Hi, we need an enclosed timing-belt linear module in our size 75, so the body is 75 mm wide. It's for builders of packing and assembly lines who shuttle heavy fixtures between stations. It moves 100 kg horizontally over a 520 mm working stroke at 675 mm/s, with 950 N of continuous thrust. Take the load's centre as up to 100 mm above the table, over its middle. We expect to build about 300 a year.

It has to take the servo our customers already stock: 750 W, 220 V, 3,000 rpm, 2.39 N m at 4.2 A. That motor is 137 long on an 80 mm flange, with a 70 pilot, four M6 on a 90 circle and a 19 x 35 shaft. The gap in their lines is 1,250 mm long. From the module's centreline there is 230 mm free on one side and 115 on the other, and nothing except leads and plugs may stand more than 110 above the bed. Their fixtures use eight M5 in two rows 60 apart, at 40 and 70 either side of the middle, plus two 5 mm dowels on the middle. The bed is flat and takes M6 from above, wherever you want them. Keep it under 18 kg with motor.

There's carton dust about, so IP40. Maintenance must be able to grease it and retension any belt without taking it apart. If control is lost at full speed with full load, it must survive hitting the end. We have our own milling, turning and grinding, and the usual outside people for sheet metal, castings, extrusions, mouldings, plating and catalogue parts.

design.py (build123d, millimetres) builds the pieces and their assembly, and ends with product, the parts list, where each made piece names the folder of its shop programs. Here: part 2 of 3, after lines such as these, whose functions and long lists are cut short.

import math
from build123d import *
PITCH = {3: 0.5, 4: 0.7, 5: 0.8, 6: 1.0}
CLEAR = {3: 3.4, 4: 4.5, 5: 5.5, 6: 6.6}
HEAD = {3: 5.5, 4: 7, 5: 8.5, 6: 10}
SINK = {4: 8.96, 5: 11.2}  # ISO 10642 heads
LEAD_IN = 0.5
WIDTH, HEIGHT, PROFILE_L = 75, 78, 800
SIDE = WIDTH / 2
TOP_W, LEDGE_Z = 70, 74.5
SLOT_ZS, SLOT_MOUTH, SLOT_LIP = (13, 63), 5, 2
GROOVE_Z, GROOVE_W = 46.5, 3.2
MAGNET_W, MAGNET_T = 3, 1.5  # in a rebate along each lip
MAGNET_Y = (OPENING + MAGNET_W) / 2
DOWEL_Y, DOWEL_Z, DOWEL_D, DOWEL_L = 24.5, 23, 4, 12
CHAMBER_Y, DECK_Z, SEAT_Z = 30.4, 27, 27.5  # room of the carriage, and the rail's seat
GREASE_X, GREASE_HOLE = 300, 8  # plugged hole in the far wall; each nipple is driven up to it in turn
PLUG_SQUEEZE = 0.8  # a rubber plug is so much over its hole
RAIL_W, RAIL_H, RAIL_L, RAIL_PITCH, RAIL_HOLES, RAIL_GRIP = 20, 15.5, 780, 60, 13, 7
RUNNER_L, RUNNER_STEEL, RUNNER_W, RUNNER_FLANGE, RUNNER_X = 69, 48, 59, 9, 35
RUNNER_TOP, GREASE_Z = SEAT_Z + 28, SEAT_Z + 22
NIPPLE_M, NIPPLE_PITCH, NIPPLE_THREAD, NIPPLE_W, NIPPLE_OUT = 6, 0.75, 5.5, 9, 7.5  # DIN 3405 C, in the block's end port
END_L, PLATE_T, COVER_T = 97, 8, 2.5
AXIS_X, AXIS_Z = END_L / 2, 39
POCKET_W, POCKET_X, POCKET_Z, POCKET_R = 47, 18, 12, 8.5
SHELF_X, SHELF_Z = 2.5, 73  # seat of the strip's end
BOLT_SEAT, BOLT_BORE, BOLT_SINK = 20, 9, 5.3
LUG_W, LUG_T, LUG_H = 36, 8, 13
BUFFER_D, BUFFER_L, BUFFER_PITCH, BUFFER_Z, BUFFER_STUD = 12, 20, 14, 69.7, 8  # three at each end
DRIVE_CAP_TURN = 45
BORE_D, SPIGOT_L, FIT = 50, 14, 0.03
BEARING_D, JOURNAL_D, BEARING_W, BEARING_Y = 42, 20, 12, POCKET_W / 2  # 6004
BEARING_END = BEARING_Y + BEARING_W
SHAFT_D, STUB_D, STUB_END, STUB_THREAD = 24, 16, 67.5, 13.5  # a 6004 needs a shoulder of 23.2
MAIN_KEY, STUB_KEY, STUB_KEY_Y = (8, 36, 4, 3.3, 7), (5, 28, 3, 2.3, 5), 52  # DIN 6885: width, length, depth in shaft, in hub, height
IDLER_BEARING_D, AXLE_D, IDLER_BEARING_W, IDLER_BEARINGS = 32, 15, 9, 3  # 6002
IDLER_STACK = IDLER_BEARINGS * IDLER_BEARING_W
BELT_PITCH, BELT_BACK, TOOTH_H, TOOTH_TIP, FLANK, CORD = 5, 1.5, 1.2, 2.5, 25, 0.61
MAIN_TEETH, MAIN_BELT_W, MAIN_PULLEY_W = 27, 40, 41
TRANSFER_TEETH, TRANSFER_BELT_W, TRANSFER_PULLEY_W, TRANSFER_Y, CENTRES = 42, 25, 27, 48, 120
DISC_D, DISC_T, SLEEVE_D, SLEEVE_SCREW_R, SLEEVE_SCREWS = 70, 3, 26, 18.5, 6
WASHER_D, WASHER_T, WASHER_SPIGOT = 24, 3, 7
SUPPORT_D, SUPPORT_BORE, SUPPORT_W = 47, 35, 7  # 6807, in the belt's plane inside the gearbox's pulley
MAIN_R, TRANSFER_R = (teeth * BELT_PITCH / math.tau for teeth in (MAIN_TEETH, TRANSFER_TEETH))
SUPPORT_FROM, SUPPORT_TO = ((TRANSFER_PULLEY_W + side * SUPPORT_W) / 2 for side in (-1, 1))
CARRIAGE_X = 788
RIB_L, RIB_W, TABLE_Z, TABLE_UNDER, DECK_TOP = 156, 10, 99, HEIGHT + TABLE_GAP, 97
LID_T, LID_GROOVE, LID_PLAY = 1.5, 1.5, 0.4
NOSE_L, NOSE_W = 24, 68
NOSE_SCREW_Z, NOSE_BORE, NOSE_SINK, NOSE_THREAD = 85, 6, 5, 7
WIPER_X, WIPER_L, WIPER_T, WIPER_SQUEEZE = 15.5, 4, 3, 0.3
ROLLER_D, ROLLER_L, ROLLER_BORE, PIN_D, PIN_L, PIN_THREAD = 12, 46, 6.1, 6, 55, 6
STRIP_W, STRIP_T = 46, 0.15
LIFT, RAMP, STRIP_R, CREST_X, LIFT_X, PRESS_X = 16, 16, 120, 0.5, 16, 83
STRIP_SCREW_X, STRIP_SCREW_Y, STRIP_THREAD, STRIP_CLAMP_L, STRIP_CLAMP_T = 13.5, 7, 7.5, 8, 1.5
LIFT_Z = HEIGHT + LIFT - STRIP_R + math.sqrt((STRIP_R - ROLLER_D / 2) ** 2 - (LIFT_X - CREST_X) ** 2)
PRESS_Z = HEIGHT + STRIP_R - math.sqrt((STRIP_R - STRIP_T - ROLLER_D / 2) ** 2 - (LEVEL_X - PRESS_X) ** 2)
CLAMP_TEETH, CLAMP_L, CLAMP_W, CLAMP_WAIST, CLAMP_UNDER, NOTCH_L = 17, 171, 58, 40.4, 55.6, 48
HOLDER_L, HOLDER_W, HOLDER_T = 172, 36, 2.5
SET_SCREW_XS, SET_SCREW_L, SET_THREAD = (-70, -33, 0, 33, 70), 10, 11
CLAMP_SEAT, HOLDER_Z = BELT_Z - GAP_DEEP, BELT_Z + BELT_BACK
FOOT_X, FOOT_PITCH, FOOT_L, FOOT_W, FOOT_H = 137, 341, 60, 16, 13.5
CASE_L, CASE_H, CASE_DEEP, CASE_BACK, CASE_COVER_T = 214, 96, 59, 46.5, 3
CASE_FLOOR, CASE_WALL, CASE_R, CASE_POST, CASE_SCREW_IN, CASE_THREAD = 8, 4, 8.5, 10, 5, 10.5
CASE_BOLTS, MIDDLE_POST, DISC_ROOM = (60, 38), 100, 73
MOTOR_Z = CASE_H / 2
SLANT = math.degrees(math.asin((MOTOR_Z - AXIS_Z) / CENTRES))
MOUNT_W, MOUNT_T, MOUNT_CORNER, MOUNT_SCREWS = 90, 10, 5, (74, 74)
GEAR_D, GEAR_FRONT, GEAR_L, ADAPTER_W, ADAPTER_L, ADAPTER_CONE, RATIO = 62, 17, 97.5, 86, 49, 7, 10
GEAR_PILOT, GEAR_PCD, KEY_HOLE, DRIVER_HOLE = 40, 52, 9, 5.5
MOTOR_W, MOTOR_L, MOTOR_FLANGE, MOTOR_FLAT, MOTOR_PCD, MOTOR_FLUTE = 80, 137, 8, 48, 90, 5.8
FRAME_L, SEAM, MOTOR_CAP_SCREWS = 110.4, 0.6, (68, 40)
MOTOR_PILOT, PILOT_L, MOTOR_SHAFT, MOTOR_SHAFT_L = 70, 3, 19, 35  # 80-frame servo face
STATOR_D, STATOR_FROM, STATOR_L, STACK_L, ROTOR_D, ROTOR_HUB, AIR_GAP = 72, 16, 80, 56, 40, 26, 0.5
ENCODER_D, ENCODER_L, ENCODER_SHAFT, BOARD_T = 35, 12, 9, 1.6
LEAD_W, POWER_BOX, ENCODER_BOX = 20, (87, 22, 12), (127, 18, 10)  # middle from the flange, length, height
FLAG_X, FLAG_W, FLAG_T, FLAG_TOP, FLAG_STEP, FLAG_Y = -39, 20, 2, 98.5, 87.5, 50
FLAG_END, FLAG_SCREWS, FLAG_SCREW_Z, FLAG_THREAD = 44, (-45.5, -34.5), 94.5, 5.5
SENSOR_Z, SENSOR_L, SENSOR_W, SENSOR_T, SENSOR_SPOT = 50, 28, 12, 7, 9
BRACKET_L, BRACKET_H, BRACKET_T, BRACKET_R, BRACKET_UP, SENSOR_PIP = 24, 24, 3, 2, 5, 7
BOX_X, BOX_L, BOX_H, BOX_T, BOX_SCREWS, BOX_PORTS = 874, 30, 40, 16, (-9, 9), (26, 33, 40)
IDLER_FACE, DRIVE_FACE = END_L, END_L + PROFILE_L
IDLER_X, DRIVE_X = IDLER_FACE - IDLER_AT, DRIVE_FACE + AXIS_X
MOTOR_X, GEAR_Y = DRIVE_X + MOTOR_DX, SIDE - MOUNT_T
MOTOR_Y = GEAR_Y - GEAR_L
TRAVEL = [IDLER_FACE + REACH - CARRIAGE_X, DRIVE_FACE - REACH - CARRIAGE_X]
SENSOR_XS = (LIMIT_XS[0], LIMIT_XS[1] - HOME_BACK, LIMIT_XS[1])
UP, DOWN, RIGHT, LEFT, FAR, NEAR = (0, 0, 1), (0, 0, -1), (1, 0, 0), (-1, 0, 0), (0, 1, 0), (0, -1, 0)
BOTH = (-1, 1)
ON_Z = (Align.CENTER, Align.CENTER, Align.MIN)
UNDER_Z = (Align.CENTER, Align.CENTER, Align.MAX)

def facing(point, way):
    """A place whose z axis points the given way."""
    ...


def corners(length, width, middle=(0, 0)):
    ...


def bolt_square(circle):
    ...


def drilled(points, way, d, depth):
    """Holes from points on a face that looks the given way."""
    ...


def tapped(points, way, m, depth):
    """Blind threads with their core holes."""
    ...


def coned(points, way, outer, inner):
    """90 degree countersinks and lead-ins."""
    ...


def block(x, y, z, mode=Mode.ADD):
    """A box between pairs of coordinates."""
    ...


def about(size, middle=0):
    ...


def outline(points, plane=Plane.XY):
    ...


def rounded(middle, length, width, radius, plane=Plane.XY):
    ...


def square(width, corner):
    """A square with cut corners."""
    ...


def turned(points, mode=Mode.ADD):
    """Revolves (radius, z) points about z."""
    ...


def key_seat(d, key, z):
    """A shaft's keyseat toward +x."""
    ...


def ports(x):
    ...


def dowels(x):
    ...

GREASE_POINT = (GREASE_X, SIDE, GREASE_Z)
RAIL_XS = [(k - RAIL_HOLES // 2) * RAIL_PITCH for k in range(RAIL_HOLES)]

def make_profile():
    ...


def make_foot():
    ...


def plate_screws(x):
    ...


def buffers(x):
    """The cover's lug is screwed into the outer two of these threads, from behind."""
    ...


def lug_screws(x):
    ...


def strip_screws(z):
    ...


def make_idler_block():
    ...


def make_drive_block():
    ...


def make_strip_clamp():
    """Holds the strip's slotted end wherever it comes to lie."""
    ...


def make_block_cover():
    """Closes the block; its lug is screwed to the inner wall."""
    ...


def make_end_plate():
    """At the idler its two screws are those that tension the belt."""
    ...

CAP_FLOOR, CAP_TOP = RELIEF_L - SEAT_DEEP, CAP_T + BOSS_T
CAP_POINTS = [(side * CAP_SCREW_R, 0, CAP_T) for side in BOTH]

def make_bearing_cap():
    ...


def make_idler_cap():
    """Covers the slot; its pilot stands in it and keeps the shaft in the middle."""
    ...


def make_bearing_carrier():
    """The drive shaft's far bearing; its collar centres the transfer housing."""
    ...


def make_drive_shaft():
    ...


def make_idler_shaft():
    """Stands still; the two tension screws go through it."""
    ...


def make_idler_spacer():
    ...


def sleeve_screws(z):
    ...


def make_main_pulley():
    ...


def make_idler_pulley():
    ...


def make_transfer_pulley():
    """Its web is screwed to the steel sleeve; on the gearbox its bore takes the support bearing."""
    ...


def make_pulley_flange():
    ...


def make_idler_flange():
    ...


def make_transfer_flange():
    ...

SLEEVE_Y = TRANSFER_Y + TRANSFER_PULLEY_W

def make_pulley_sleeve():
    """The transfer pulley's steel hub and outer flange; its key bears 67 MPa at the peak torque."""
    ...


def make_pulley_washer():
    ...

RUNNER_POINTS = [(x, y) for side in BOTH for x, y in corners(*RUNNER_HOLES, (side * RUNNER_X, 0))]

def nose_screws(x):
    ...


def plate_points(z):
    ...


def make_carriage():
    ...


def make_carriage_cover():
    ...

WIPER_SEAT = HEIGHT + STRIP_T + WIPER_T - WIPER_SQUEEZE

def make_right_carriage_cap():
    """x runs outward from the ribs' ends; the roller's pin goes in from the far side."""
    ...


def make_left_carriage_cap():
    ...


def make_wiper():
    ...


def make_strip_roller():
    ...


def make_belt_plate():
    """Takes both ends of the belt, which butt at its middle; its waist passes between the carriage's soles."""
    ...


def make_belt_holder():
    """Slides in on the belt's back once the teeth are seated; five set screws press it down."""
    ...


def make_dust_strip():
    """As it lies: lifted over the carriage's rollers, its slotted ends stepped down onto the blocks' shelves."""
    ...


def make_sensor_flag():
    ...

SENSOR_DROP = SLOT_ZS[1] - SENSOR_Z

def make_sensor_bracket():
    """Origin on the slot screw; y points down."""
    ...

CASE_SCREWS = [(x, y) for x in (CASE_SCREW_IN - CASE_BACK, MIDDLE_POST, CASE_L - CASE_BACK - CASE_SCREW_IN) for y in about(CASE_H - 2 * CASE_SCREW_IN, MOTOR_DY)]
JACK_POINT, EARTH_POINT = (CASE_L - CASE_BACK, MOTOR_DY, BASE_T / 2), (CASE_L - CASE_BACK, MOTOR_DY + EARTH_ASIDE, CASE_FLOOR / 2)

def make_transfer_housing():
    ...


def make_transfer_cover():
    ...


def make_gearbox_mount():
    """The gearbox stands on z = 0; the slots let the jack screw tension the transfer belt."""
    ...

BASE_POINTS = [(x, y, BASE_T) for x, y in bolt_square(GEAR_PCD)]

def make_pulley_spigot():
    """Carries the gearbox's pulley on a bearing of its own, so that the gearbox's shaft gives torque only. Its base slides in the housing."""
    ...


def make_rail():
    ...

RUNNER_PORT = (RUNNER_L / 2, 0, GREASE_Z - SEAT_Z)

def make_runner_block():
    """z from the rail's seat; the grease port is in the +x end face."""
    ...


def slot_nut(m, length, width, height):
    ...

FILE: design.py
def belt(centres, r, width, teeth):
    """A loop round two wheels on x; teeth: their distances along the cord, clockwise from the first wheel's top."""
    def point(s, inward):
        s %= 2 * (centres + math.pi * r)
        back = s >= centres + math.pi * r
        s -= back * (centres + math.pi * r)
        turn = max(s - centres, 0) / r
        x, z = min(s, centres) + (r - inward) * math.sin(turn), (r - inward) * math.cos(turn)
        return (centres - x, -z) if back else (x, z)

    base = TOOTH_TIP / 2 + TOOTH_H * math.tan(math.radians(FLANK))
    form = ((-base, CORD), (-TOOTH_TIP / 2, CORD + TOOTH_H), (TOOTH_TIP / 2, CORD + TOOTH_H), (base, CORD))
    with BuildPart() as part:
        with BuildSketch(Plane.XZ):
            with Locations((centres / 2, 0)):
                SlotCenterToCenter(centres, 2 * (r - CORD + BELT_BACK))
            Polygon(*[point(s + ds, inward) for s in teeth for ds, inward in form][::-1], align=None, mode=Mode.SUBTRACT)
        extrude(amount=width / 2, both=True)
    return part.part


# The belt's first tooth lies in the clamp; the pulleys stand in mesh with it.
SPAN, FIRST_TOOTH = DRIVE_X - IDLER_X, CARRIAGE_X + BELT_PITCH / 2
DRIVE_TURN, IDLER_TURN = (math.degrees((FIRST_TOOTH - x) / MAIN_R) - 90 for x in (DRIVE_X, IDLER_X))


def make_main_belt():
    """An open length; its two ends butt under the carriage's middle."""
    return belt(SPAN, MAIN_R, MAIN_BELT_W, [FIRST_TOOTH - IDLER_X + k * BELT_PITCH for k in range(round(2 * SPAN / BELT_PITCH) + MAIN_TEETH)])


def make_transfer_belt():
    first = math.radians(DRIVE_TURN + 90 + SLANT) * TRANSFER_R
    return belt(CENTRES, TRANSFER_R, TRANSFER_BELT_W, [first + k * BELT_PITCH for k in range(2 * CENTRES // BELT_PITCH + TRANSFER_TEETH)])


def ring(outer, inner, length):
    with BuildPart() as part:
        Cylinder(outer / 2, length, align=ON_Z)
        drilled([(0, 0, length)], UP, inner, length)
    return part.part


def make_key(key):
    """Stands on the seat's floor, x = 0."""
    with BuildPart() as part:
        with BuildSketch(Plane.YZ):
            SlotOverall(key[1], key[0], rotation=90)
        extrude(amount=key[4])
    return part.part


def make_magnet():
    with BuildPart() as part:
        Box(PROFILE_L - 2, MAGNET_W - 0.1, MAGNET_T, align=UNDER_Z)
    return part.part


def make_buffer():
    with BuildPart() as part:
        turned([(0, -BUFFER_STUD), (2, -BUFFER_STUD), (2, 0), (BUFFER_D / 2, 0), (BUFFER_D / 2, BUFFER_L - 1), (BUFFER_D / 2 - 1, BUFFER_L), (0, BUFFER_L)])
    return part.part


def make_nipple():
    """Angled; the funnel looks along +x."""
    mouth = (NIPPLE_W - 1, 0, NIPPLE_OUT)
    with BuildPart() as part:
        Box(NIPPLE_W, NIPPLE_W, NIPPLE_OUT + NIPPLE_W / 2, align=ON_Z)
        Cylinder(NIPPLE_M / 2, NIPPLE_THREAD, align=UNDER_Z)
        with Locations(facing(mouth, RIGHT)):
            Cylinder(4, mouth[0], align=UNDER_Z)
        drilled([(0, 0, -NIPPLE_THREAD)], DOWN, 2, NIPPLE_THREAD + NIPPLE_OUT + 1.5)
        drilled([mouth], RIGHT, 1.5, mouth[0])
        coned([mouth], RIGHT, 6, 1.5)
    return part.part


def blanking_plug(hole, length, head, height, tab=0):
    r = (hole + PLUG_SQUEEZE) / 2
    with BuildPart() as part:
        turned([(0, -length), (r - LEAD_IN, -length), (r, LEAD_IN - length), (r, 0), (head / 2, 0), (head / 2, height), (0, height)])
        if tab:
            block(about(hole), about(2), (height, height + tab))
    return part.part


def socket(across, z, depth):
    with BuildSketch(Plane.XY.offset(z)) as hexagon:
        RegularPolygon(across / 2, 6, major_radius=False)
    extrude(hexagon.sketch, -depth, mode=Mode.SUBTRACT)


def shank(m, length):
    return [(0, -length), (0.38 * m, -length), (m / 2, 0.12 * m - length)]


def cap_screw(m, length):
    r = HEAD[m] / 2
    with BuildPart() as part:
        turned([*shank(m, length), (m / 2, 0), (r, 0), (r, 0.9 * m), (r - 0.1 * m, m), (0, m)])
        socket({3: 2.5, 4: 3, 5: 4, 6: 5}[m], m, 0.55 * m)
    return part.part


def sunk_screw(m, length):
    with BuildPart() as part:
        turned([*shank(m, length), (m / 2, (m - SINK[m]) / 2), (SINK[m] / 2, 0), (0, 0)])
        socket({4: 2.5, 5: 3}[m], 0, 0.44 * m)
    return part.part


def button_screw(m, length):
    r, h = 0.95 * m, 0.55 * m
    with BuildPart() as part:
        turned([*shank(m, length), (m / 2, 0), (r, 0), (r, 0.15 * h), (0.91 * r, 0.4 * h), (0.66 * r, 0.77 * h), (0.41 * r, h), (0, h)])
        socket({3: 2, 4: 2.5}[m], h, 0.6 * h)
    return part.part


def set_screw(m, length):
    with BuildPart() as part:
        turned([*shank(m, length), (m / 2, 0), (0, 0)])
        socket(m / 2, 0, 0.7 * m)
    return part.part


def dowel(d, length):
    with BuildPart() as part:
        Cylinder(d / 2, length, align=ON_Z)
        chamfer(part.edges().filter_by(GeomType.CIRCLE), d / 10)
    return part.part


def make_roller_pin():
    """ISO 8735: an M4 screw in its outer end draws it."""
    pin = dowel(PIN_D, PIN_L)
    with BuildPart() as part:
        add(pin)
        tapped([(0, 0, PIN_L)], UP, 4, PIN_THREAD)
    return part.part


# ================================================================ bought: gearbox and motor, z toward the output, y down
RING_END = ADAPTER_L - GEAR_L
HUB_SCREW = (14, 6, 14 - GEAR_L)  # across the slit of the input hub
KEY_POINT = (HUB_SCREW[0], ADAPTER_W / 2, HUB_SCREW[2])
GEAR_SHOULDER, GEAR_TIP = BEARING_END - GEAR_Y, STUB_END - GEAR_Y


def make_gearbox_flange():
    with BuildPart() as part:
        turned([(10.03, -12), (22, -12), (22, -GEAR_FRONT - 4), (28.5, -GEAR_FRONT - 4), (28.5, -GEAR_FRONT), (GEAR_D / 2 - 1.5, -GEAR_FRONT), (GEAR_D / 2, 1.5 - GEAR_FRONT),
                (GEAR_D / 2, 0), ((GEAR_PILOT - FIT) / 2, 0), ((GEAR_PILOT - FIT) / 2, 2.5), (GEAR_PILOT / 2 - LEAD_IN, 3), (10.03, 3)])
        drilled([(x, y, 0) for x, y in bolt_square(GEAR_PCD)], UP, 5, 10)
    return part.part


def make_gearbox_ring():
    with BuildPart() as part:
        turned([(22, RING_END), (GEAR_D / 2, RING_END), (GEAR_D / 2, -GEAR_FRONT), (28.5, -GEAR_FRONT), (28.5, -GEAR_FRONT - 4), (22, -GEAR_FRONT - 4)])
    return part.part


def make_gearbox_adapter():
    """Made to the order for the motor; its corners toward the output are turned off."""
    corner = ADAPTER_W / math.sqrt(2)
    with BuildPart() as part:
        extrude(outline(square(ADAPTER_W, 3), Plane.XY.offset(-GEAR_L)), ADAPTER_L, dir=UP)
        turned([(ADAPTER_W / 2 - 1, RING_END), (corner, RING_END - ADAPTER_CONE), (corner, RING_END)], Mode.SUBTRACT)
        drilled([(0, 0, -GEAR_L)], DOWN, 25.06, GEAR_L)
        drilled([(0, 0, -GEAR_L)], DOWN, 60, 39.6)
        drilled([(0, 0, -GEAR_L)], DOWN, MOTOR_PILOT, 4)
        drilled([(x, y, -GEAR_L) for x, y in bolt_square(MOTOR_PCD)], DOWN, 6, 15)
        drilled([(x, y, -GEAR_L) for x, y in corners(*MOUNT_SCREWS)], DOWN, DRIVER_HOLE, ADAPTER_L)  # for the key of the mount's screws
        drilled([KEY_POINT], FAR, KEY_HOLE, 22)  # for the key of the hub's clamp screw
    return part.part


def make_gearbox_input():
    """Clamp hub, journal and sun."""
    with BuildPart() as part:
        turned([(0, -28), (2.2, -28), (2.2, RING_END + 1.1), (15, RING_END + 1.1), (15, RING_END + 0.1), (12.5, RING_END + 0.1), (12.5, -58), (15, -58),
                (15, -76), (22, -76), (22, -91), (MOTOR_SHAFT / 2, -91), (MOTOR_SHAFT / 2, -61), (0, -61)])
        block((0, 22), about(1.5), (-91, -74), Mode.SUBTRACT)
        drilled([HUB_SCREW], FAR, 5, 22)
        drilled([HUB_SCREW], FAR, CLEAR[5], HUB_SCREW[1])
        drilled([HUB_SCREW], NEAR, 9, 16)
    return part.part


def make_gearbox_output():
    """Carrier with its three planets, and the keyed shaft."""
    with BuildPart() as part:
        turned([(0, -27), (21.5, -27), (21.5, -12.1), (10, -12.1), (10, 3.1), (12, 3.1), (12, GEAR_SHOULDER),
                ((STUB_D - FIT) / 2, GEAR_SHOULDER), ((STUB_D - FIT) / 2, GEAR_TIP - LEAD_IN), (STUB_D / 2 - LEAD_IN, GEAR_TIP), (0, GEAR_TIP)])
        with Locations((0, 0, -27)):
            with PolarLocations(12.1, 3):
                Cylinder(9.6, 15, align=UNDER_Z)
        key_seat(STUB_D, STUB_KEY, STUB_KEY_Y - GEAR_Y)
        drilled([(0, 0, GEAR_TIP)], UP, 5, STUB_THREAD)
    return part.part


def motor_section(z, inset=0):
    """Square with cut corners, fluted for the flange's screws."""
    with BuildSketch(Plane.XY.offset(z)) as section:
        Polygon(*square(MOTOR_W - 2 * inset, (MOTOR_W - MOTOR_FLAT) / 2), align=None)
        with Locations(bolt_square(MOTOR_PCD)):
            Circle(MOTOR_FLUTE + inset, mode=Mode.SUBTRACT)
    return section.sketch


def lead_housing(middle, length, height):
    top = -MOTOR_W / 2
    block(about(LEAD_W), (top - height, top), about(length, -middle))
    with Locations([facing((side * LEAD_W / 2, top - height + 2, -middle), NEAR) for side in BOTH]):
        Cylinder(3.5, height - 2, align=UNDER_Z)


def make_motor():
    """Flange and frame, with the power lead's housing."""
    top = -MOTOR_W / 2
    with BuildPart() as part:
        extrude(outline(square(MOTOR_W, 3.5)), MOTOR_FLANGE, dir=DOWN)
        Cylinder((MOTOR_PILOT - FIT) / 2, PILOT_L, align=ON_Z)
        extrude(motor_section(-MOTOR_FLANGE), FRAME_L - MOTOR_FLANGE, dir=DOWN)
        drilled([(x, y, 0) for x, y in bolt_square(MOTOR_PCD)], UP, CLEAR[6], MOTOR_FLANGE)
        lead_housing(*POWER_BOX)
        block(about(12), (top - POWER_BOX[2] + 1, top), about(18, 20 - POWER_BOX[0]))
        # Way of the shaft, seats of its bearings, room of the stator
        drilled([(0, 0, PILOT_L)], UP, JOURNAL_D + 1, MOTOR_L)
        drilled([(0, 0, BEARING_W - STATOR_FROM)], UP, BEARING_D, STATOR_L + 2 * BEARING_W)
        drilled([(0, 0, -STATOR_FROM)], UP, STATOR_D, STATOR_L)
    return part.part


def make_motor_stator():
    """Laminations between the winding's two heads."""
    r, bore, head = STATOR_D / 2, ROTOR_D / 2 + AIR_GAP, (STATOR_L - STACK_L) / 2
    half = [(bore, STACK_L / 2), (bore + 2, STACK_L / 2), (bore + 2, STATOR_L / 2 - 2), (r - 3, STATOR_L / 2 - 2), (r - 3, STACK_L / 2), (r, STACK_L / 2)]
    with BuildPart() as part:
        turned([(a, z - STATOR_FROM - head - STACK_L / 2) for a, z in half + [(a, -z) for a, z in reversed(half)]])
    return part.part


def make_motor_rotor():
    r, journal, front, rear = MOTOR_SHAFT / 2, JOURNAL_D / 2, -STATOR_FROM - 0.1, 0.1 - STATOR_FROM - STATOR_L
    magnets = about(STACK_L, (front + rear) / 2)
    with BuildPart() as part:
        turned([(0, MOTOR_SHAFT_L), (r - LEAD_IN, MOTOR_SHAFT_L), (r, MOTOR_SHAFT_L - LEAD_IN), (r, PILOT_L), (journal, PILOT_L),
                (journal, front), (ROTOR_HUB / 2, front), (ROTOR_HUB / 2, magnets[1]), (ROTOR_D / 2, magnets[1]),
                (ROTOR_D / 2, magnets[0]), (ROTOR_HUB / 2, magnets[0]), (ROTOR_HUB / 2, rear), (journal, rear),
                (journal, 1 - FRAME_L), (ENCODER_SHAFT / 2, 1 - FRAME_L), (ENCODER_SHAFT / 2, 2 - FRAME_L - ENCODER_L), (0, 2 - FRAME_L - ENCODER_L)])
    return part.part


def make_encoder_board():
    """The reading chip looks at the shaft's end; the lead's socket is on the back."""
    with BuildPart() as part:
        Cylinder(ENCODER_D / 2, BOARD_T, align=UNDER_Z)
        block(about(5), about(5), (0, 1))
        block(about(14), about(4, -10), (-BOARD_T - 4, -BOARD_T))
    return part.part


def make_encoder_cap():
    with BuildPart() as part:
        extrude(motor_section(-FRAME_L, 0.5), SEAM, dir=DOWN)
        extrude(motor_section(-FRAME_L - SEAM), MOTOR_L - FRAME_L - SEAM, dir=DOWN)
        lead_housing(*ENCODER_BOX)
        drilled([(0, 0, -FRAME_L)], UP, STATOR_D - 2, MOTOR_L - FRAME_L - 3)
        drilled([(x, y, -MOTOR_L) for x, y in corners(*MOTOR_CAP_SCREWS)], DOWN, HEAD[3], 2)
    return part.part


def plug(length, width, height, boot, pins):
    """A keyed plug standing on its lead's boot."""
    with BuildPart() as part:
        turned([(0, 0), (3.5, 0), (min(length, width) / 2 - 0.5, boot), (0, boot)])
        extrude(rounded((0, 0), length, width, 2, Plane.XY.offset(boot)), height)
        block((-length / 2 - 2, -length / 2), about(4), (boot + 2, boot + height / 2))
        with Locations((0, 0, boot + height)):
            with GridLocations(4.2, 4.2, *pins):
                Cylinder(1.3, 6, align=UNDER_Z, mode=Mode.SUBTRACT)
    return part.part


def make_sensor():
    """Origin on its screw; the sensing end is at -x, the lead at +x."""
    with BuildPart() as part:
        Box(SENSOR_L, SENSOR_W, SENSOR_T, align=ON_Z)
        with Locations((SENSOR_PIP, 0, 0)):
            Cylinder(1.4, 1.5, align=UNDER_Z)
        drilled([(0, 0, SENSOR_T)], UP, 3.2, SENSOR_T)
        drilled([(0, 0, SENSOR_T)], UP, 6.2, 1.7)
    return part.part


def make_junction_box():
    """Origin between its screws; y points down."""
    holes = [(x, 0, BOX_T) for x in BOX_SCREWS]
    with BuildPart() as part:
        extrude(rounded((0, 6 - BOX_H / 2), BOX_L, BOX_H, 2), BOX_T)
        drilled(holes, UP, CLEAR[4], BOX_T)
        drilled(holes, UP, 8.5, BOX_T - BRACKET_T)
        with Locations((0, -20, BOX_T)):
            Cylinder(6, 9, align=ON_Z)
        drilled([(0, -20, BOX_T + 9)], UP, 9, 7)
    return part.part


def thread(m, start, end, male=False, pitch=None):
    return {"male": male, "d": m, "pitch": pitch or PITCH[m], "from": list(start), "to": list(end)}


def copies(name, numbers):
    return [f"{name}-{k}" for k in (range(1, numbers + 1) if isinstance(numbers, int) else numbers)]


if __name__ == "__main__":
    def across(x, y, z, turn=0, side=1):
        """z along the shaft toward that side; x turned about the shaft."""
        return Pos(x, y, z) * Rot(0, turn, 0) * Rot(-90 * side, 0, 0)

    ends = [Pos(IDLER_FACE, 0, 0) * Rot(0, 0, 180), Pos(DRIVE_FACE, 0, 0)]
    idler, drive = across(IDLER_X, 0, AXIS_Z, IDLER_TURN), across(DRIVE_X, 0, AXIS_Z, DRIVE_TURN)
    output = across(MOTOR_X, 0, MOTOR_Z, DRIVE_TURN)
    axle = across(IDLER_X, 0, AXIS_Z)
    idler_caps = [across(IDLER_FACE - AXIS_X, side * SIDE, AXIS_Z, 0, side) for side in BOTH]
    drive_cap = across(DRIVE_X, -SIDE, AXIS_Z, DRIVE_CAP_TURN, -1)
    case, gear, motor = across(DRIVE_X, SIDE, AXIS_Z), across(MOTOR_X, GEAR_Y, MOTOR_Z), across(MOTOR_X, MOTOR_Y, MOTOR_Z)
    hub = gear * Rot(0, 0, -90)  # the clamp screw looks out at the module's end
    rail, slide = Pos(END_L + PROFILE_L / 2, 0, SEAT_Z), Pos(CARRIAGE_X, 0, 0)
    halves = [slide * Rot(0, 0, 180), slide]
    noses = [half * Pos(RIB_L / 2, 0, 0) for half in halves]
    grease_ports = [slide * Plane((end * (RUNNER_X + RUNNER_L / 2), 0, GREASE_Z), x_dir=FAR, z_dir=(end, 0, 0)).location for end in BOTH]
    brackets = [across(x, SIDE, SLOT_ZS[1]) for x in SENSOR_XS]
    box = across(BOX_X, SIDE, SLOT_ZS[0])
    slot_fixings = brackets + [box * Pos(x, 0, 0) for x in BOX_SCREWS]
    rollers = [(CARRIAGE_X + x, z) for x, z in ((-PRESS_X, PRESS_Z), (-LIFT_X, LIFT_Z), (LIFT_X, LIFT_Z), (PRESS_X, PRESS_Z))]
    turn_over = Rot(180, 0, 0)
    faces, transfers = (turn_over, Pos()), (drive, output)
    idler_bearings = [k * IDLER_BEARING_W - IDLER_STACK / 2 for k in range(IDLER_BEARINGS)]
    motor_top = MOTOR_Z + MOTOR_W / 2
    power_plug, encoder_plug = (MOTOR_X, MOTOR_Y - 40, motor_top + 46), (MOTOR_X - 9, MOTOR_Y - 56, motor_top + 20)

    foot, cover, plate, idler_cap, buffer, strip_clamp = make_foot(), make_block_cover(), make_end_plate(), make_idler_cap(), make_buffer(), make_strip_clamp()
    flange, idler_flange, spacer, stub_key = make_pulley_flange(), make_idler_flange(), make_idler_spacer(), make_key(STUB_KEY)
    transfer_pulley, transfer_flange, sleeve, pulley_washer = make_transfer_pulley(), make_transfer_flange(), make_pulley_sleeve(), make_pulley_washer()
    inner_ring, outer_ring = ring(27, JOURNAL_D, BEARING_W), ring(BEARING_D, 27.1, BEARING_W)
    idler_inner, idler_outer = ring(20.4, AXLE_D, IDLER_BEARING_W), ring(IDLER_BEARING_D, 20.5, IDLER_BEARING_W)
    motor_bearing = ring(BEARING_D, JOURNAL_D + 2 * FIT, BEARING_W)
    runner, wiper, roller, nipple = make_runner_block(), make_wiper(), make_strip_roller(), make_nipple()
    magnet, bracket, sensor = make_magnet(), make_sensor_bracket(), make_sensor()
    side_nut, washer = slot_nut(4, 10, 7, 3), ring(10, 5.3, 1)
    block_dowel, roller_pin, clamp_screw = dowel(DOWEL_D, DOWEL_L), make_roller_pin(), set_screw(6, SET_SCREW_L)
    cap_head = {size: cap_screw(*size) for size in ((3, 25), (4, 10), (4, 16), (4, 25), (5, 12), (5, 14), (5, 16), (5, 20), (5, 25), (5, 30), (5, 50), (6, 20))}
    sunk = {size: sunk_screw(*size) for size in ((4, 10), (5, 8), (5, 10), (5, 12), (5, 16))}
    button = {size: button_screw(*size) for size in ((3, 6), (3, 8), (4, 8), (4, 12))}

    assembly = Compound(children=[
        Pos(END_L, 0, 0) * make_profile(),  # Profile-1
        *[Pos(FOOT_X + k * FOOT_PITCH, side * SIDE, 0) * Rot(0, 0, 90 - 90 * side) * foot for side in BOTH for k in range(3)],  # Foot
        *[Pos(END_L + PROFILE_L / 2, side * MAGNET_Y, HEIGHT) * magnet for side in BOTH],  # Magnetic strip
        rail * make_rail(),  # Rail-1
        *[rail * Pos(x, 0, RAIL_GRIP) * cap_head[5, 14] for x in RAIL_XS],  # Rail screw
        Pos(END_L, 0, 0) * facing(GREASE_POINT, FAR) * blanking_plug(GREASE_HOLE, 5, GREASE_HOLE + 4, 1.5, 7),  # Grease plug-1
        slide * make_dust_strip(),  # Dust strip-1
        Pos(IDLER_X, 0, AXIS_Z) * make_main_belt(),  # Main belt-1

        ends[0] * make_idler_block(),  # Idler block-1
        ends[1] * make_drive_block(),  # Drive block-1
        *[end * facing(p, LEFT) * block_dowel for end in ends for p in dowels(DOWEL_L / 2)],  # Block dowel
        *[end * facing(p, RIGHT) * cap_head[5, 30] for end in ends for p in ports(BOLT_SEAT)],  # Block screw
        *[end * facing(p, LEFT) * buffer for end in ends for p in buffers(0)],  # Buffer
        *[end * Pos(0, 0, SHELF_Z + STRIP_T) * strip_clamp for end in ends],  # Strip clamp
        *[end * Pos(p) * button[4, 8] for end in ends for p in strip_screws(SHELF_Z + STRIP_T + STRIP_CLAMP_T)],  # Strip screw
        *[end * cover for end in ends],  # Block cover
        *[end * facing(p, RIGHT) * cap_head[4, 16] for end in ends for p in lug_screws(POCKET_X + LUG_T)],  # Lug screw
        *[end * plate for end in ends],  # End plate
        *[ends[0] * facing(p, RIGHT) * cap_head[5, 50] for p in plate_screws(END_L - BOLT_SINK)],  # Tension screw
        *[ends[1] * facing(p, RIGHT) * cap_head[5, 12] for p in plate_screws(END_L - BOLT_SINK)],  # Plate screw
        *[place * idler_cap for place in idler_caps],  # Idler cap
        *[place * Pos(p) * sunk[5, 10] for place in idler_caps for p in CAP_POINTS],  # Idler cap screw
        drive_cap * make_bearing_cap(),  # Bearing cap-1
        *[drive_cap * Pos(p) * sunk[5, 12] for p in CAP_POINTS],  # Cap screw
        *[place * Pos(0, 0, CAP_TOP) * sunk[5, 8] for place in (*idler_caps, drive_cap)],  # Plug screw
        case * make_bearing_carrier(),  # Bearing carrier-1

        axle * make_idler_shaft(),  # Idler shaft-1
        *[axle * face * Pos(0, 0, IDLER_STACK / 2) * spacer for face in faces],  # Idler spacer
        *[axle * Pos(0, 0, y) * idler_inner for y in idler_bearings],  # Idler inner ring
        *[idler * Pos(0, 0, y) * idler_outer for y in idler_bearings],  # Idler outer ring
        idler * Pos(0, 0, -MAIN_PULLEY_W / 2) * make_idler_pulley(),  # Idler pulley-1
        *[idler * face * Pos(0, 0, MAIN_PULLEY_W / 2) * idler_flange for face in faces],  # Idler flange

        drive * make_drive_shaft(),  # Drive shaft-1
        drive * Pos(SHAFT_D / 2 - MAIN_KEY[2], 0, 0) * make_key(MAIN_KEY),  # Pulley key-1
        drive * Pos(0, 0, -MAIN_PULLEY_W / 2) * make_main_pulley(),  # Main pulley-1
        *[drive * face * Pos(0, 0, MAIN_PULLEY_W / 2) * flange for face in faces],  # Pulley flange
        *[drive * Pos(0, 0, y) * inner_ring for y in (-BEARING_END, BEARING_Y)],  # Bearing inner ring
        *[drive * Pos(0, 0, y) * outer_ring for y in (-BEARING_END, BEARING_Y)],  # Bearing outer ring

        slide * make_carriage(),  # Carriage-1
        *[half * Pos(RUNNER_X, 0, SEAT_Z) * runner for half in halves],  # Runner block
        *[slide * facing((x, y, RUNNER_TOP - RUNNER_FLANGE), DOWN) * cap_head[5, 16] for x, y in RUNNER_POINTS],  # Runner screw
        *[place * nipple for place in grease_ports],  # Grease nipple
        slide * Pos(0, 0, DECK_TOP - LID_T) * make_carriage_cover(),  # Carriage cover-1
        noses[0] * make_left_carriage_cap(),  # Left carriage cap-1
        noses[1] * make_right_carriage_cap(),  # Right carriage cap-1
        *[place * facing(p, RIGHT) * cap_head[3, 25] for place in noses for p in nose_screws(NOSE_L - NOSE_SINK)],  # Carriage cap screw
        *[place * Pos(WIPER_X, 0, WIPER_SEAT - WIPER_T) * wiper for place in noses],  # Wiper
        *[across(x, 0, z) * roller for x, z in rollers],  # Strip roller
        *[across(x, -PIN_L / 2, z) * roller_pin for x, z in rollers],  # Roller pin
        slide * make_belt_plate(),  # Belt plate-1
        *[slide * facing(p, DOWN) * sunk[4, 10] for p in plate_points(CLAMP_UNDER)],  # Belt plate screw
        slide * Pos(0, 0, HOLDER_Z) * make_belt_holder(),  # Belt holder-1
        *[slide * Pos(x, 0, HOLDER_Z + HOLDER_T + SET_SCREW_L) * clamp_screw for x in SET_SCREW_XS],  # Clamp screw
        slide * make_sensor_flag(),  # Sensor flag-1
        *[slide * facing((x, TOP_W / 2 + FLAG_T, FLAG_SCREW_Z), FAR) * button[3, 6] for x in FLAG_SCREWS],  # Flag screw

        case * make_transfer_housing(),  # Transfer housing-1

        *[case * Pos(x, y, CASE_FLOOR) * sunk[5, 16] for x, y in corners(*CASE_BOLTS)],  # Housing screw
        case * facing(EARTH_POINT, RIGHT) * ring(8, 4.3, 0.8),  # Earth washer-1
        case * facing(EARTH_POINT, RIGHT) * Pos(0, 0, 0.8) * button[4, 8],  # Earth screw-1
        case * Pos(0, 0, CASE_DEEP) * make_transfer_cover(),  # Transfer cover-1
        *[case * Pos(x, y, CASE_DEEP + CASE_COVER_T) * button[4, 12] for x, y in CASE_SCREWS],  # Cover screw
        *[place * Pos(STUB_D / 2 - STUB_KEY[2], 0, STUB_KEY_Y) * stub_key for place in transfers],  # Transfer key
        *[place * Pos(0, 0, SLEEVE_Y) * sleeve for place in transfers],  # Pulley sleeve
        *[place * Pos(0, 0, TRANSFER_Y) * transfer_pulley for place in transfers],  # Transfer pulley
        *[place * Pos(0, 0, TRANSFER_Y) * turn_over * transfer_flange for place in transfers],  # Transfer flange
        *[place * Pos(p) * cap_head[4, 10] for place in transfers for p in sleeve_screws(SLEEVE_Y + DISC_T)],  # Sleeve screw
        *[place * Pos(0, 0, SLEEVE_Y + DISC_T) * turn_over * pulley_washer for place in transfers],  # Pulley washer
        *[place * Pos(0, 0, SLEEVE_Y + DISC_T + WASHER_T) * cap_head[5, 25] for place in transfers],  # Pulley screw
        output * Pos(0, 0, TRANSFER_Y + SUPPORT_FROM) * ring(39.5, SUPPORT_BORE, SUPPORT_W),  # Support inner ring-1
        output * Pos(0, 0, TRANSFER_Y + SUPPORT_FROM) * ring(SUPPORT_D, 39.6, SUPPORT_W),  # Support outer ring-1
        Pos(DRIVE_X, TRANSFER_Y + TRANSFER_PULLEY_W / 2, AXIS_Z) * Rot(0, -SLANT, 0) * make_transfer_belt(),  # Transfer belt-1

        gear * make_gearbox_mount(),  # Gearbox mount-1
        *[gear * Pos(x, y, -1) * washer for x, y in corners(*MOUNT_SCREWS)],  # Mount washer
        *[gear * Pos(x, y, -1) * turn_over * cap_head[5, 20] for x, y in corners(*MOUNT_SCREWS)],  # Mount screw
        gear * Pos(0, 0, MOUNT_T) * make_pulley_spigot(),  # Pulley spigot-1
        *[gear * Pos(x, y, MOUNT_T + z - BOLT_SINK) * cap_head[5, 20] for x, y, z in BASE_POINTS],  # Gearbox screw
        case * facing(JACK_POINT, RIGHT) * cap_head[4, 25],  # Jack screw-1
        gear * make_gearbox_flange(),  # Gearbox flange-1
        gear * make_gearbox_ring(),  # Gearbox ring-1
        hub * make_gearbox_adapter(),  # Gearbox adapter-1
        hub * make_gearbox_input(),  # Gearbox input-1
        hub * facing(HUB_SCREW, FAR) * cap_head[5, 16],  # Hub screw-1
        hub * facing(KEY_POINT, FAR) * blanking_plug(KEY_HOLE, 5, KEY_HOLE + 2, 1),  # Hub plug-1
        output * Pos(0, 0, GEAR_Y) * make_gearbox_output(),  # Gearbox output-1
        motor * make_motor(),  # Motor-1
        motor * make_motor_stator(),  # Motor stator-1
        motor * make_motor_rotor(),  # Motor rotor-1
        *[motor * Pos(0, 0, z) * motor_bearing for z in (-STATOR_FROM, -STATOR_FROM - STATOR_L - BEARING_W)],  # Motor bearing
        motor * Pos(0, 0, -FRAME_L - ENCODER_L) * ring(ENCODER_D, ENCODER_SHAFT + 1, ENCODER_L),  # Encoder-1
        motor * Pos(0, 0, -FRAME_L - ENCODER_L) * make_encoder_board(),  # Encoder board-1
        motor * make_encoder_cap(),  # Encoder cap-1
        *[motor * Pos(x, y, -MOTOR_FLANGE) * turn_over * cap_head[6, 20] for x, y in bolt_square(MOTOR_PCD)],  # Motor screw
        Pos(power_plug) * plug(10, 10, 22, 6, (2, 2)),  # Power plug-1
        Pos(encoder_plug) * plug(14, 18, 28, 10, (3, 3)),  # Encoder plug-1

        *[place * bracket for place in brackets],  # Sensor bracket
        *[place * Pos(0, SENSOR_DROP, BRACKET_T) * sensor for place in brackets],  # Sensor
        *[place * Pos(0, SENSOR_DROP, BRACKET_T + SENSOR_T - 1.7) * button[3, 8] for place in brackets],  # Sensor screw
        box * make_junction_box(),  # Junction box-1
        *[place * Pos(0, 0, -SLOT_LIP) * side_nut for place in slot_fixings],  # Slot nut
        *[place * Pos(0, 0, BRACKET_T) * button[4, 8] for place in slot_fixings],  # Slot screw
    ])

    def made(name, material="aluminium 6061-T6", finish="#b4b6b6 anodised aluminium", **more):
        return {name: {"folder": name.lower().replace(" ", "_"), "material": material, "finish": finish, **more}}

    def put(names, way, travel):
        return {"put": [names] if isinstance(names, str) else names, "from": list(way), "travel": travel}

    def wheel(name, x, z, on="frame"):
        return {"name": name, "type": "hinge", "on": on, "moves": name, "at": [x, 0, z], "axis": [0, 1, 0]}

    def key_way(place):
        return (place * Pos(1, 0, 0)).position - place.position

    def bearing(name, k):
        return [f"{name} inner ring-{k}", f"{name} outer ring-{k}"]

    def sleeve_set(k):
        return copies("Sleeve screw", range((k - 1) * SLEEVE_SCREWS + 1, k * SLEEVE_SCREWS + 1))

    def transfer_set(k):
        return [f"{name}-{k}" for name in ("Transfer key", "Pulley sleeve", "Transfer pulley", "Transfer flange", "Pulley washer", "Pulley screw")] + sleeve_set(k)

    GEARBOX = "planetary gearbox 10:1, size 60, 19 mm input, 16 mm keyed output, 29 N m"
    SERVO = "AC servo motor 220 V 750 W 3000 rpm 2.39 N m, 80 frame, 17-bit encoder"
    SUPPORT = "ball bearing 6807-2RS, 35 x 47 x 7, 4.7 kN"
    GREY, DARK = "#8e9296 anodised aluminium", "#3b3b3a paint"
    OUT, NOSES = (LEFT, RIGHT), ("Left carriage cap-1", "Right carriage cap-1")
    lead_y, groove_y = SIDE + BRACKET_T + SENSOR_T / 2, SIDE - GROOVE_W / 2
    box_face, wall_y, plug_x = BOX_X - BOX_L / 2, SIDE + 1.7, END_L + GREASE_X

    product = {
        "name": "Enclosed timing-belt linear module, size 75, with folded servo drive",
        "yearly": 300,
        "pieces": {
            **made("Profile", "aluminium 6063-T6"), **made("Foot", "aluminium 6063-T6"),
            **made("Idler block"), **made("Drive block"), **made("Block cover", finish="aluminium"), **made("End plate"),
            **made("Bearing cap"), **made("Idler cap"), **made("Bearing carrier"),
            **made("Idler shaft", "steel C45", "blackened steel"), **made("Drive shaft", "steel C45", "blackened steel"),
            **made("Main pulley", finish="aluminium"), **made("Pulley flange", finish="aluminium"),
            **made("Idler pulley", finish="aluminium"), **made("Idler flange", finish="aluminium"), **made("Idler spacer", finish="aluminium"),
            **made("Transfer pulley", finish="aluminium"), **made("Transfer flange", finish="aluminium"), **made("Pulley spigot", finish="aluminium"),
            **made("Pulley sleeve", "steel C45", "blackened steel"), **made("Pulley washer", finish="aluminium"),
            **made("Carriage", finish="aluminium"), **made("Carriage cover", "aluminium 5052-H32", GREY),
            **made("Left carriage cap", finish=GREY), **made("Right carriage cap", finish=GREY),
            **made("Strip roller", "acetal (POM)", "white plastic"), **made("Wiper", "felt", "grey felt"),
            **made("Belt holder", "mild steel S235", "zinc steel"), **made("Belt plate", "aluminium 7075-T6", "aluminium"),
            **made("Dust strip", "stainless spring steel 301", "#4b4e50 stainless steel", flexible=True),
            **made("Transfer housing"), **made("Transfer cover", "aluminium 5052-H32"), **made("Gearbox mount", finish="aluminium"),
            **made("Strip clamp", "stainless steel 304", "stainless steel"),
            **made("Sensor flag", "structural steel S355", "zinc steel"), **made("Sensor bracket", "mild steel S235", "zinc steel"),
            "Rail": {"bought": "profile rail EGR20R x 780, hardened and ground", "material": "steel", "finish": "steel", "grams": 1620},
            "Runner block": {"bought": "ball runner block EGW20CB, 10.3 kN", "material": "steel", "finish": "steel", "grams": 320,
                             "threads": [thread(NIPPLE_M, RUNNER_PORT, (RUNNER_PORT[0] - NIPPLE_THREAD - 2, *RUNNER_PORT[1:]), pitch=NIPPLE_PITCH)]},
            "Slot nut": {"bought": "slot nut M4, 10 x 7 x 3", "material": "steel", "finish": "zinc steel", "threads": [thread(4, (0, 0, 0), (0, 0, -3))]},
            "Magnetic strip": {"bought": "flexible magnet strip 3 x 1.5, self-adhesive", "material": "ferrite", "finish": "black plastic", "grams": 13},
            "Main belt": {"bought": "timing belt 40 AT5, polyurethane with steel cords, open length 1930", "material": "TPU", "finish": "black rubber", "grams": 260},
            "Transfer belt": {"bought": "timing belt 25 AT5 / 450, polyurethane with steel cords", "material": "TPU", "finish": "black rubber", "grams": 38},
            "Buffer": {"bought": "polyurethane buffer 12 x 20, 90 Shore A, with M4 stud", "material": "TPU", "finish": "#c9822b plastic", "grams": 4,
                       "threads": [thread(4, (0, 0, 0), (0, 0, -BUFFER_STUD), True)]},
            "Bearing inner ring": {"bought": "BEARING 6004"}, "Bearing outer ring": {"bought": "BEARING 6004"},
            "Idler inner ring": {"bought": "BEARING 6002"}, "Idler outer ring": {"bought": "BEARING 6002"},
            "Support inner ring": {"bought": SUPPORT, "material": "steel", "finish": "steel", "grams": 12},
            "Support outer ring": {"bought": SUPPORT, "material": "steel", "finish": "steel", "grams": 17},
            "Roller pin": {"bought": "pull dowel ISO 8735 6 m6 x 55, hardened, M4 inside", "material": "steel", "finish": "steel"},
            "Pulley key": {"bought": "parallel key DIN 6885 A 8 x 7 x 36", "material": "steel", "finish": "steel"},
            "Transfer key": {"bought": "parallel key DIN 6885 A 5 x 5 x 28", "material": "steel", "finish": "steel"},
            "Grease nipple": {"bought": "funnel grease nipple DIN 3405 C, 90 degrees, M6 x 0.75", "material": "steel", "finish": "zinc steel",
                              "threads": [thread(NIPPLE_M, (0, 0, 0), (0, 0, -NIPPLE_THREAD), True, NIPPLE_PITCH)]},
            "Grease plug": {"bought": "rubber blanking plug with pull tab, for an 8 mm hole", "material": "rubber NBR", "finish": "black rubber"},
            "Hub plug": {"bought": "rubber blanking plug for a 9 mm hole", "material": "rubber NBR", "finish": "black rubber"},
            "Earth washer": {"bought": "serrated washer DIN 6798 A 4.3", "material": "steel", "finish": "zinc steel"},
            "Earth screw": {"bought": "ISO7380 M4x8", "finish": "zinc steel"},
            "Gearbox flange": {"bought": GEARBOX, "material": "aluminium", "finish": "aluminium", "grams": 110,
                               "threads": [thread(5, (x, y, 0), (x, y, -10)) for x, y in bolt_square(GEAR_PCD)]},
            "Gearbox ring": {"bought": GEARBOX, "material": "steel", "finish": "#30332f paint", "grams": 400},
            "Gearbox adapter": {"bought": GEARBOX, "material": "aluminium", "finish": "#222226 paint", "grams": 520,
                                "threads": [thread(6, (x, y, -GEAR_L), (x, y, 15 - GEAR_L)) for x, y in bolt_square(MOTOR_PCD)]},
            "Gearbox input": {"bought": GEARBOX, "material": "steel", "finish": "steel", "grams": 170,
                              "threads": [thread(5, (HUB_SCREW[0], -0.75, HUB_SCREW[2]), (HUB_SCREW[0], -16, HUB_SCREW[2]))]},
            "Gearbox output": {"bought": GEARBOX, "material": "steel", "finish": "steel", "grams": 300,
                               "threads": [thread(5, (0, 0, GEAR_TIP), (0, 0, GEAR_TIP - STUB_THREAD))]},
            "Motor": {"bought": SERVO, "material": "aluminium", "finish": DARK, "grams": 680},
            "Motor stator": {"bought": SERVO, "material": "steel", "finish": "copper", "grams": 1100},
            "Motor bearing": {"bought": SERVO, "material": "steel", "finish": "steel", "grams": 70},
            "Encoder": {"bought": SERVO, "material": "PPS-GF40", "finish": "black plastic", "grams": 20},
            "Encoder board": {"bought": SERVO, "material": "FR4", "finish": "green plastic", "grams": 5},
            "Encoder cap": {"bought": SERVO, "material": "PA6-GF30", "finish": DARK, "grams": 105},
            "Motor rotor": {"bought": SERVO, "material": "steel", "finish": "steel", "grams": 700},
            "Power plug": {"bought": "4-pole keyed plug 250 V 15 A, on the motor's power lead", "material": "PA6", "finish": "#333333 plastic", "grams": 8},
            "Encoder plug": {"bought": "9-pole keyed plug, on the motor's encoder lead", "material": "PA6", "finish": "#42423f plastic", "grams": 14},
            "Sensor": {"bought": "flat inductive proximity sensor 24 V 15 mA, PNP, 4 mm", "material": "PBT-GF30", "finish": "black plastic", "grams": 15},
            "Junction box": {"bought": "sensor junction box 24 V 2 A, three inputs, M12 plug", "material": "PBT-GF30", "finish": "black plastic", "grams": 35},
            "Block dowel": {"bought": "ISO2338 4x12"}, "Mount washer": {"bought": "ISO7089 M5"},
            "Rail screw": {"bought": "ISO4762 M5x14"}, "Block screw": {"bought": "ISO4762 M5x30"},
            "Strip screw": {"bought": "ISO7380 M4x8"}, "Lug screw": {"bought": "ISO4762 M4x16"},
            "Plate screw": {"bought": "ISO4762 M5x12", "finish": "blackened steel"}, "Tension screw": {"bought": "ISO4762 M5x50", "finish": "blackened steel"},
            "Cap screw": {"bought": "ISO10642 M5x12", "finish": "zinc steel"}, "Idler cap screw": {"bought": "ISO10642 M5x10", "finish": "zinc steel"},
            "Plug screw": {"bought": "ISO10642 M5x8", "finish": "zinc steel"},
            "Runner screw": {"bought": "ISO4762 M5x16"}, "Carriage cap screw": {"bought": "ISO4762 M3x25"}, "Clamp screw": {"bought": "ISO4026 M6x10"},
            "Belt plate screw": {"bought": "ISO10642 M4x10"}, "Flag screw": {"bought": "ISO7380 M3x6"},
            "Housing screw": {"bought": "ISO10642 M5x16"}, "Cover screw": {"bought": "ISO7380 M4x12"}, "Pulley screw": {"bought": "ISO4762 M5x25"},
            "Sleeve screw": {"bought": "ISO4762 M4x10"}, "Jack screw": {"bought": "ISO4762 M4x25"},
            "Mount screw": {"bought": "ISO4762 M5x20", "finish": "zinc steel"}, "Gearbox screw": {"bought": "ISO4762 M5x20"},
            "Motor screw": {"bought": "ISO4762 M6x20", "finish": "zinc steel"},
            "Hub screw": {"bought": "ISO4762 M5x16"}, "Sensor screw": {"bought": "ISO7380 M3x8"}, "Slot screw": {"bought": "ISO7380 M4x8"},
        },
        "bodies": {
            "frame": [],
            "carriage": ["Carriage-1", "Carriage cover-1", *NOSES, "Sensor flag-1", "Belt plate-1", "Belt holder-1", *copies("Runner screw", 8),
                         *copies("Belt plate screw", 10), *copies("Clamp screw", 5), *copies("Carriage cap screw", 4), *copies("Roller pin", 4),
                         *[c for n in ("Runner block", "Grease nipple", "Wiper", "Flag screw") for c in copies(n, 2)]],
            "idler": ["Idler pulley-1", *copies("Idler flange", 2), *copies("Idler outer ring", IDLER_BEARINGS)],
            "drive shaft": ["Drive shaft-1", "Pulley key-1", "Main pulley-1", *copies("Pulley flange", 2), *copies("Bearing inner ring", 2), *transfer_set(1)],
            "gearbox output": ["Gearbox output-1", "Support outer ring-1", *transfer_set(2)],
            "rotor": ["Motor rotor-1", "Gearbox input-1", "Hub screw-1"],
            **{f"roller {k}": [f"Strip roller-{k}"] for k in (1, 2, 3, 4)},
        },
        # The pulley, sleeve, hub, runner, belt plate, clamp, tension and carriage cap screws are set with medium threadlocker.
        "joins": [
            *[[c, "Profile-1", "glue"] for c in copies("Magnetic strip", 2)],
            *[["Dust strip-1", c, "magnet"] for c in copies("Magnetic strip", 2)],
            *[[f"Block dowel-{k}", "Idler block-1" if k < 3 else "Drive block-1", "press"] for k in (1, 2, 3, 4)],
            *[[c, "Drive shaft-1", "press"] for c in copies("Bearing inner ring", 2)],
            *[[c, "Idler pulley-1", "press"] for c in copies("Idler outer ring", IDLER_BEARINGS) + copies("Idler flange", 2)],
            *[[f"Transfer flange-{k}", f"Transfer pulley-{k}", "press"] for k in (1, 2)], ["Support outer ring-1", "Transfer pulley-2", "press"],
            *[[f"Roller pin-{k}", c, "press"] for k, c in enumerate((NOSES[0], "Carriage-1", "Carriage-1", NOSES[1]), 1)],
            *[[f"Wiper-{k}", NOSES[k - 1], "glue"] for k in (1, 2)],
            ["Gearbox input-1", "Motor rotor-1", "clamp"],
            ["Grease plug-1", "Profile-1", "press"], ["Hub plug-1", "Gearbox adapter-1", "press"],
        ],
        "joints": [
            {"name": "x", "type": "slide", "on": "frame", "moves": "carriage", "at": [CARRIAGE_X, 0, SEAT_Z + RAIL_H / 2], "axis": [1, 0, 0], "range": TRAVEL},
            wheel("drive shaft", DRIVE_X, AXIS_Z), wheel("idler", IDLER_X, AXIS_Z), wheel("gearbox output", MOTOR_X, MOTOR_Z),
            {**wheel("rotor", MOTOR_X, MOTOR_Z), "at": [MOTOR_X, MOTOR_Y, MOTOR_Z]},
            *[wheel(f"roller {k}", x, z, "carriage") for k, (x, z) in enumerate(rollers, 1)],
        ],
        "stops": [{"joint": "x", "at": TRAVEL[k], "between": ["Carriage-1", c]} for k, c in enumerate(copies("Buffer", (2, 5)))],
        "couples": [
            {"follows": "drive shaft", "drive": "x", "ratio": 360 / (MAIN_TEETH * BELT_PITCH), "between": ["Main pulley-1", "Belt plate-1"], "belt": "Main belt-1"},
            {"follows": "idler", "drive": "drive shaft", "ratio": 1, "between": ["Idler pulley-1", "Main pulley-1"], "belt": "Main belt-1"},
            {"follows": "gearbox output", "drive": "drive shaft", "between": ["Transfer pulley-2", "Transfer pulley-1"], "belt": "Transfer belt-1"},
            {"follows": "rotor", "drive": "gearbox output", "ratio": RATIO, "between": ["Gearbox input-1", "Gearbox output-1"], "unit": True},
        ],
        "bends": [["Dust strip-1", c] for c in ("Carriage-1", *NOSES, *copies("Strip roller", 4), *copies("Roller pin", 4), *copies("Wiper", 2))],
        # 2.39 N m x 10 x 0.87 on a 21.5 mm pitch radius; the amplifier is set to 5 A, which gives the peak and 25 N m at the gearbox.
        "drives": [{"joint": "x", "by": ["Motor-1", "Motor rotor-1"], "rated": 950, "peak": 1150, "speed": 675, "brake": False}],
        "tools": [{"on": "Carriage-1", "at": [CARRIAGE_X, 0, TABLE_Z], "payload_kg": 100}],
        "carries": [{"on": ["Carriage-1"], "newtons": 1000}],
        # Supply, from the servo amplifier in its own cabinet:
        #   220 V three-phase PWM, 4.2 A rated, limited to 5 A -> power plug (U, V, W, PE), 4 x 0.75 mm2 -> motor.
        #   The body has its own PE: the installer's ring lug goes under the earth screw on the transfer housing.
        #   5 V, 0.2 A -> encoder plug, three screened pairs -> 17-bit encoder, to the amplifier's feedback input.
        #   24 V, 0.1 A -> junction box's M12 plug -> 3 x 0.15 mm2 to each sensor: minus limit (NC), home (NO), plus limit (NC), to three amplifier inputs.
        #   The cabinet's stop button makes the amplifier brake, and then opens its safe-torque-off input (stop category 1);
        #   without mains its dynamic brake shorts the windings. There is no holding brake and no fan.
        #   Software limits keep the 520 stroke. Each limit switch opens 30 before its buffers: 100 kg and the rotor stop from 675 mm/s in 28.
        #   Three buffers take the same load unbraked, 30 J, in 10 of their 20.
        #   The amplifier watches the motor's current and trips on overload; the cabinet's breaker guards the amplifier.
        "cables": [
            {"d": 5, "finish": "#333333 rubber", "through": [["frame", [MOTOR_X, MOTOR_Y - POWER_BOX[0] + 29, motor_top + 6], FAR],
                                                             ["frame", [MOTOR_X, power_plug[1], motor_top + 24], UP], ["frame", power_plug, UP]]},
            {"d": 4, "finish": "#333333 rubber", "through": [["frame", [MOTOR_X - 6, MOTOR_Y - ENCODER_BOX[0] + 9, motor_top + 5], [-0.8, 0.6, 0]],
                                                             ["frame", [MOTOR_X - 25, MOTOR_Y - 92, motor_top + 5], FAR], ["frame", encoder_plug, UP]]},
            # The sensors' leads keep to the wall, clear of the grease plug and of a key on the feet's screws
            {"d": 3, "finish": "black rubber", "through": [["frame", [SENSOR_XS[0] + SENSOR_L / 2, lead_y, SENSOR_Z], RIGHT], ["frame", [SENSOR_XS[0] + 45, SIDE + 2.5, GROOVE_Z], [1, -0.2, 0]],
                                                           *[["frame", [x, y, z], RIGHT] for x, y, z in (
                                                               (SENSOR_XS[0] + 80, groove_y, GROOVE_Z), (plug_x - 52, groove_y, GROOVE_Z), (plug_x - 28, wall_y, GROOVE_Z),
                                                               (plug_x, wall_y, BOX_PORTS[2]), (plug_x + 28, wall_y, GROOVE_Z), (plug_x + 52, groove_y, GROOVE_Z),
                                                               (box_face - 65, groove_y, GROOVE_Z), (box_face - 40, wall_y, GROOVE_Z), (box_face - 12, wall_y, BOX_PORTS[2]),
                                                               (box_face, wall_y + 1, BOX_PORTS[2]))]]},
            *[{"d": 3, "finish": "black rubber", "through": [["frame", [x + SENSOR_L / 2, lead_y, SENSOR_Z], RIGHT], ["frame", [x + 31, wall_y + 1, 39], [1, -0.1, -1]],
                                                             ["frame", [x + 60, wall_y, z], RIGHT], ["frame", [box_face - 12, wall_y, z], RIGHT], ["frame", [box_face, wall_y + 1, z], RIGHT]]}
              for x, z in zip(SENSOR_XS[1:], BOX_PORTS)],
        ],
        "order": [
            {"put": ["Profile-1"]},
            put(copies("Slot nut", 5), RIGHT, PROFILE_L),
            put("Rail-1", UP, 60), put(copies("Rail screw", RAIL_HOLES), UP, 70), put(copies("Magnetic strip", 2), UP, 10),
            *[{"group": f"runner {k}", "steps": [{"put": [f"Runner block-{k}"]}, put(f"Grease nipple-{k}", OUT[k - 1], 15)]} for k in (1, 2)],
            # Both runner blocks are pushed against the carriage's shoulder while their screws are tightened
            {"group": "carriage", "steps": [
                {"put": ["Carriage-1"]}, put(copies("Strip roller", (2, 3)), UP, 30), put(copies("Roller pin", (2, 3)), FAR, 70),
                put("Belt plate-1", DOWN, 15), put(copies("Belt plate screw", 10), DOWN, 20),
                put("@runner 1", DOWN, 20), put("@runner 2", DOWN, 20), put(copies("Runner screw", 8), DOWN, 35)]},
            put("@carriage", RIGHT, 230),
            *[step for k, name in ((1, "Idler"), (2, "Drive")) for step in (
                {"group": f"{name} block", "steps": [{"put": [f"{name} block-1"]}, put(copies("Block dowel", (2 * k - 1, 2 * k)), OUT[2 - k], 15),
                                                     put(copies("Buffer", range(3 * k - 2, 3 * k + 1)), OUT[2 - k], 20)]},
                put(f"@{name} block", OUT[k - 1], 30), put(copies("Block screw", range(4 * k - 3, 4 * k + 1)), OUT[k - 1], 105))],
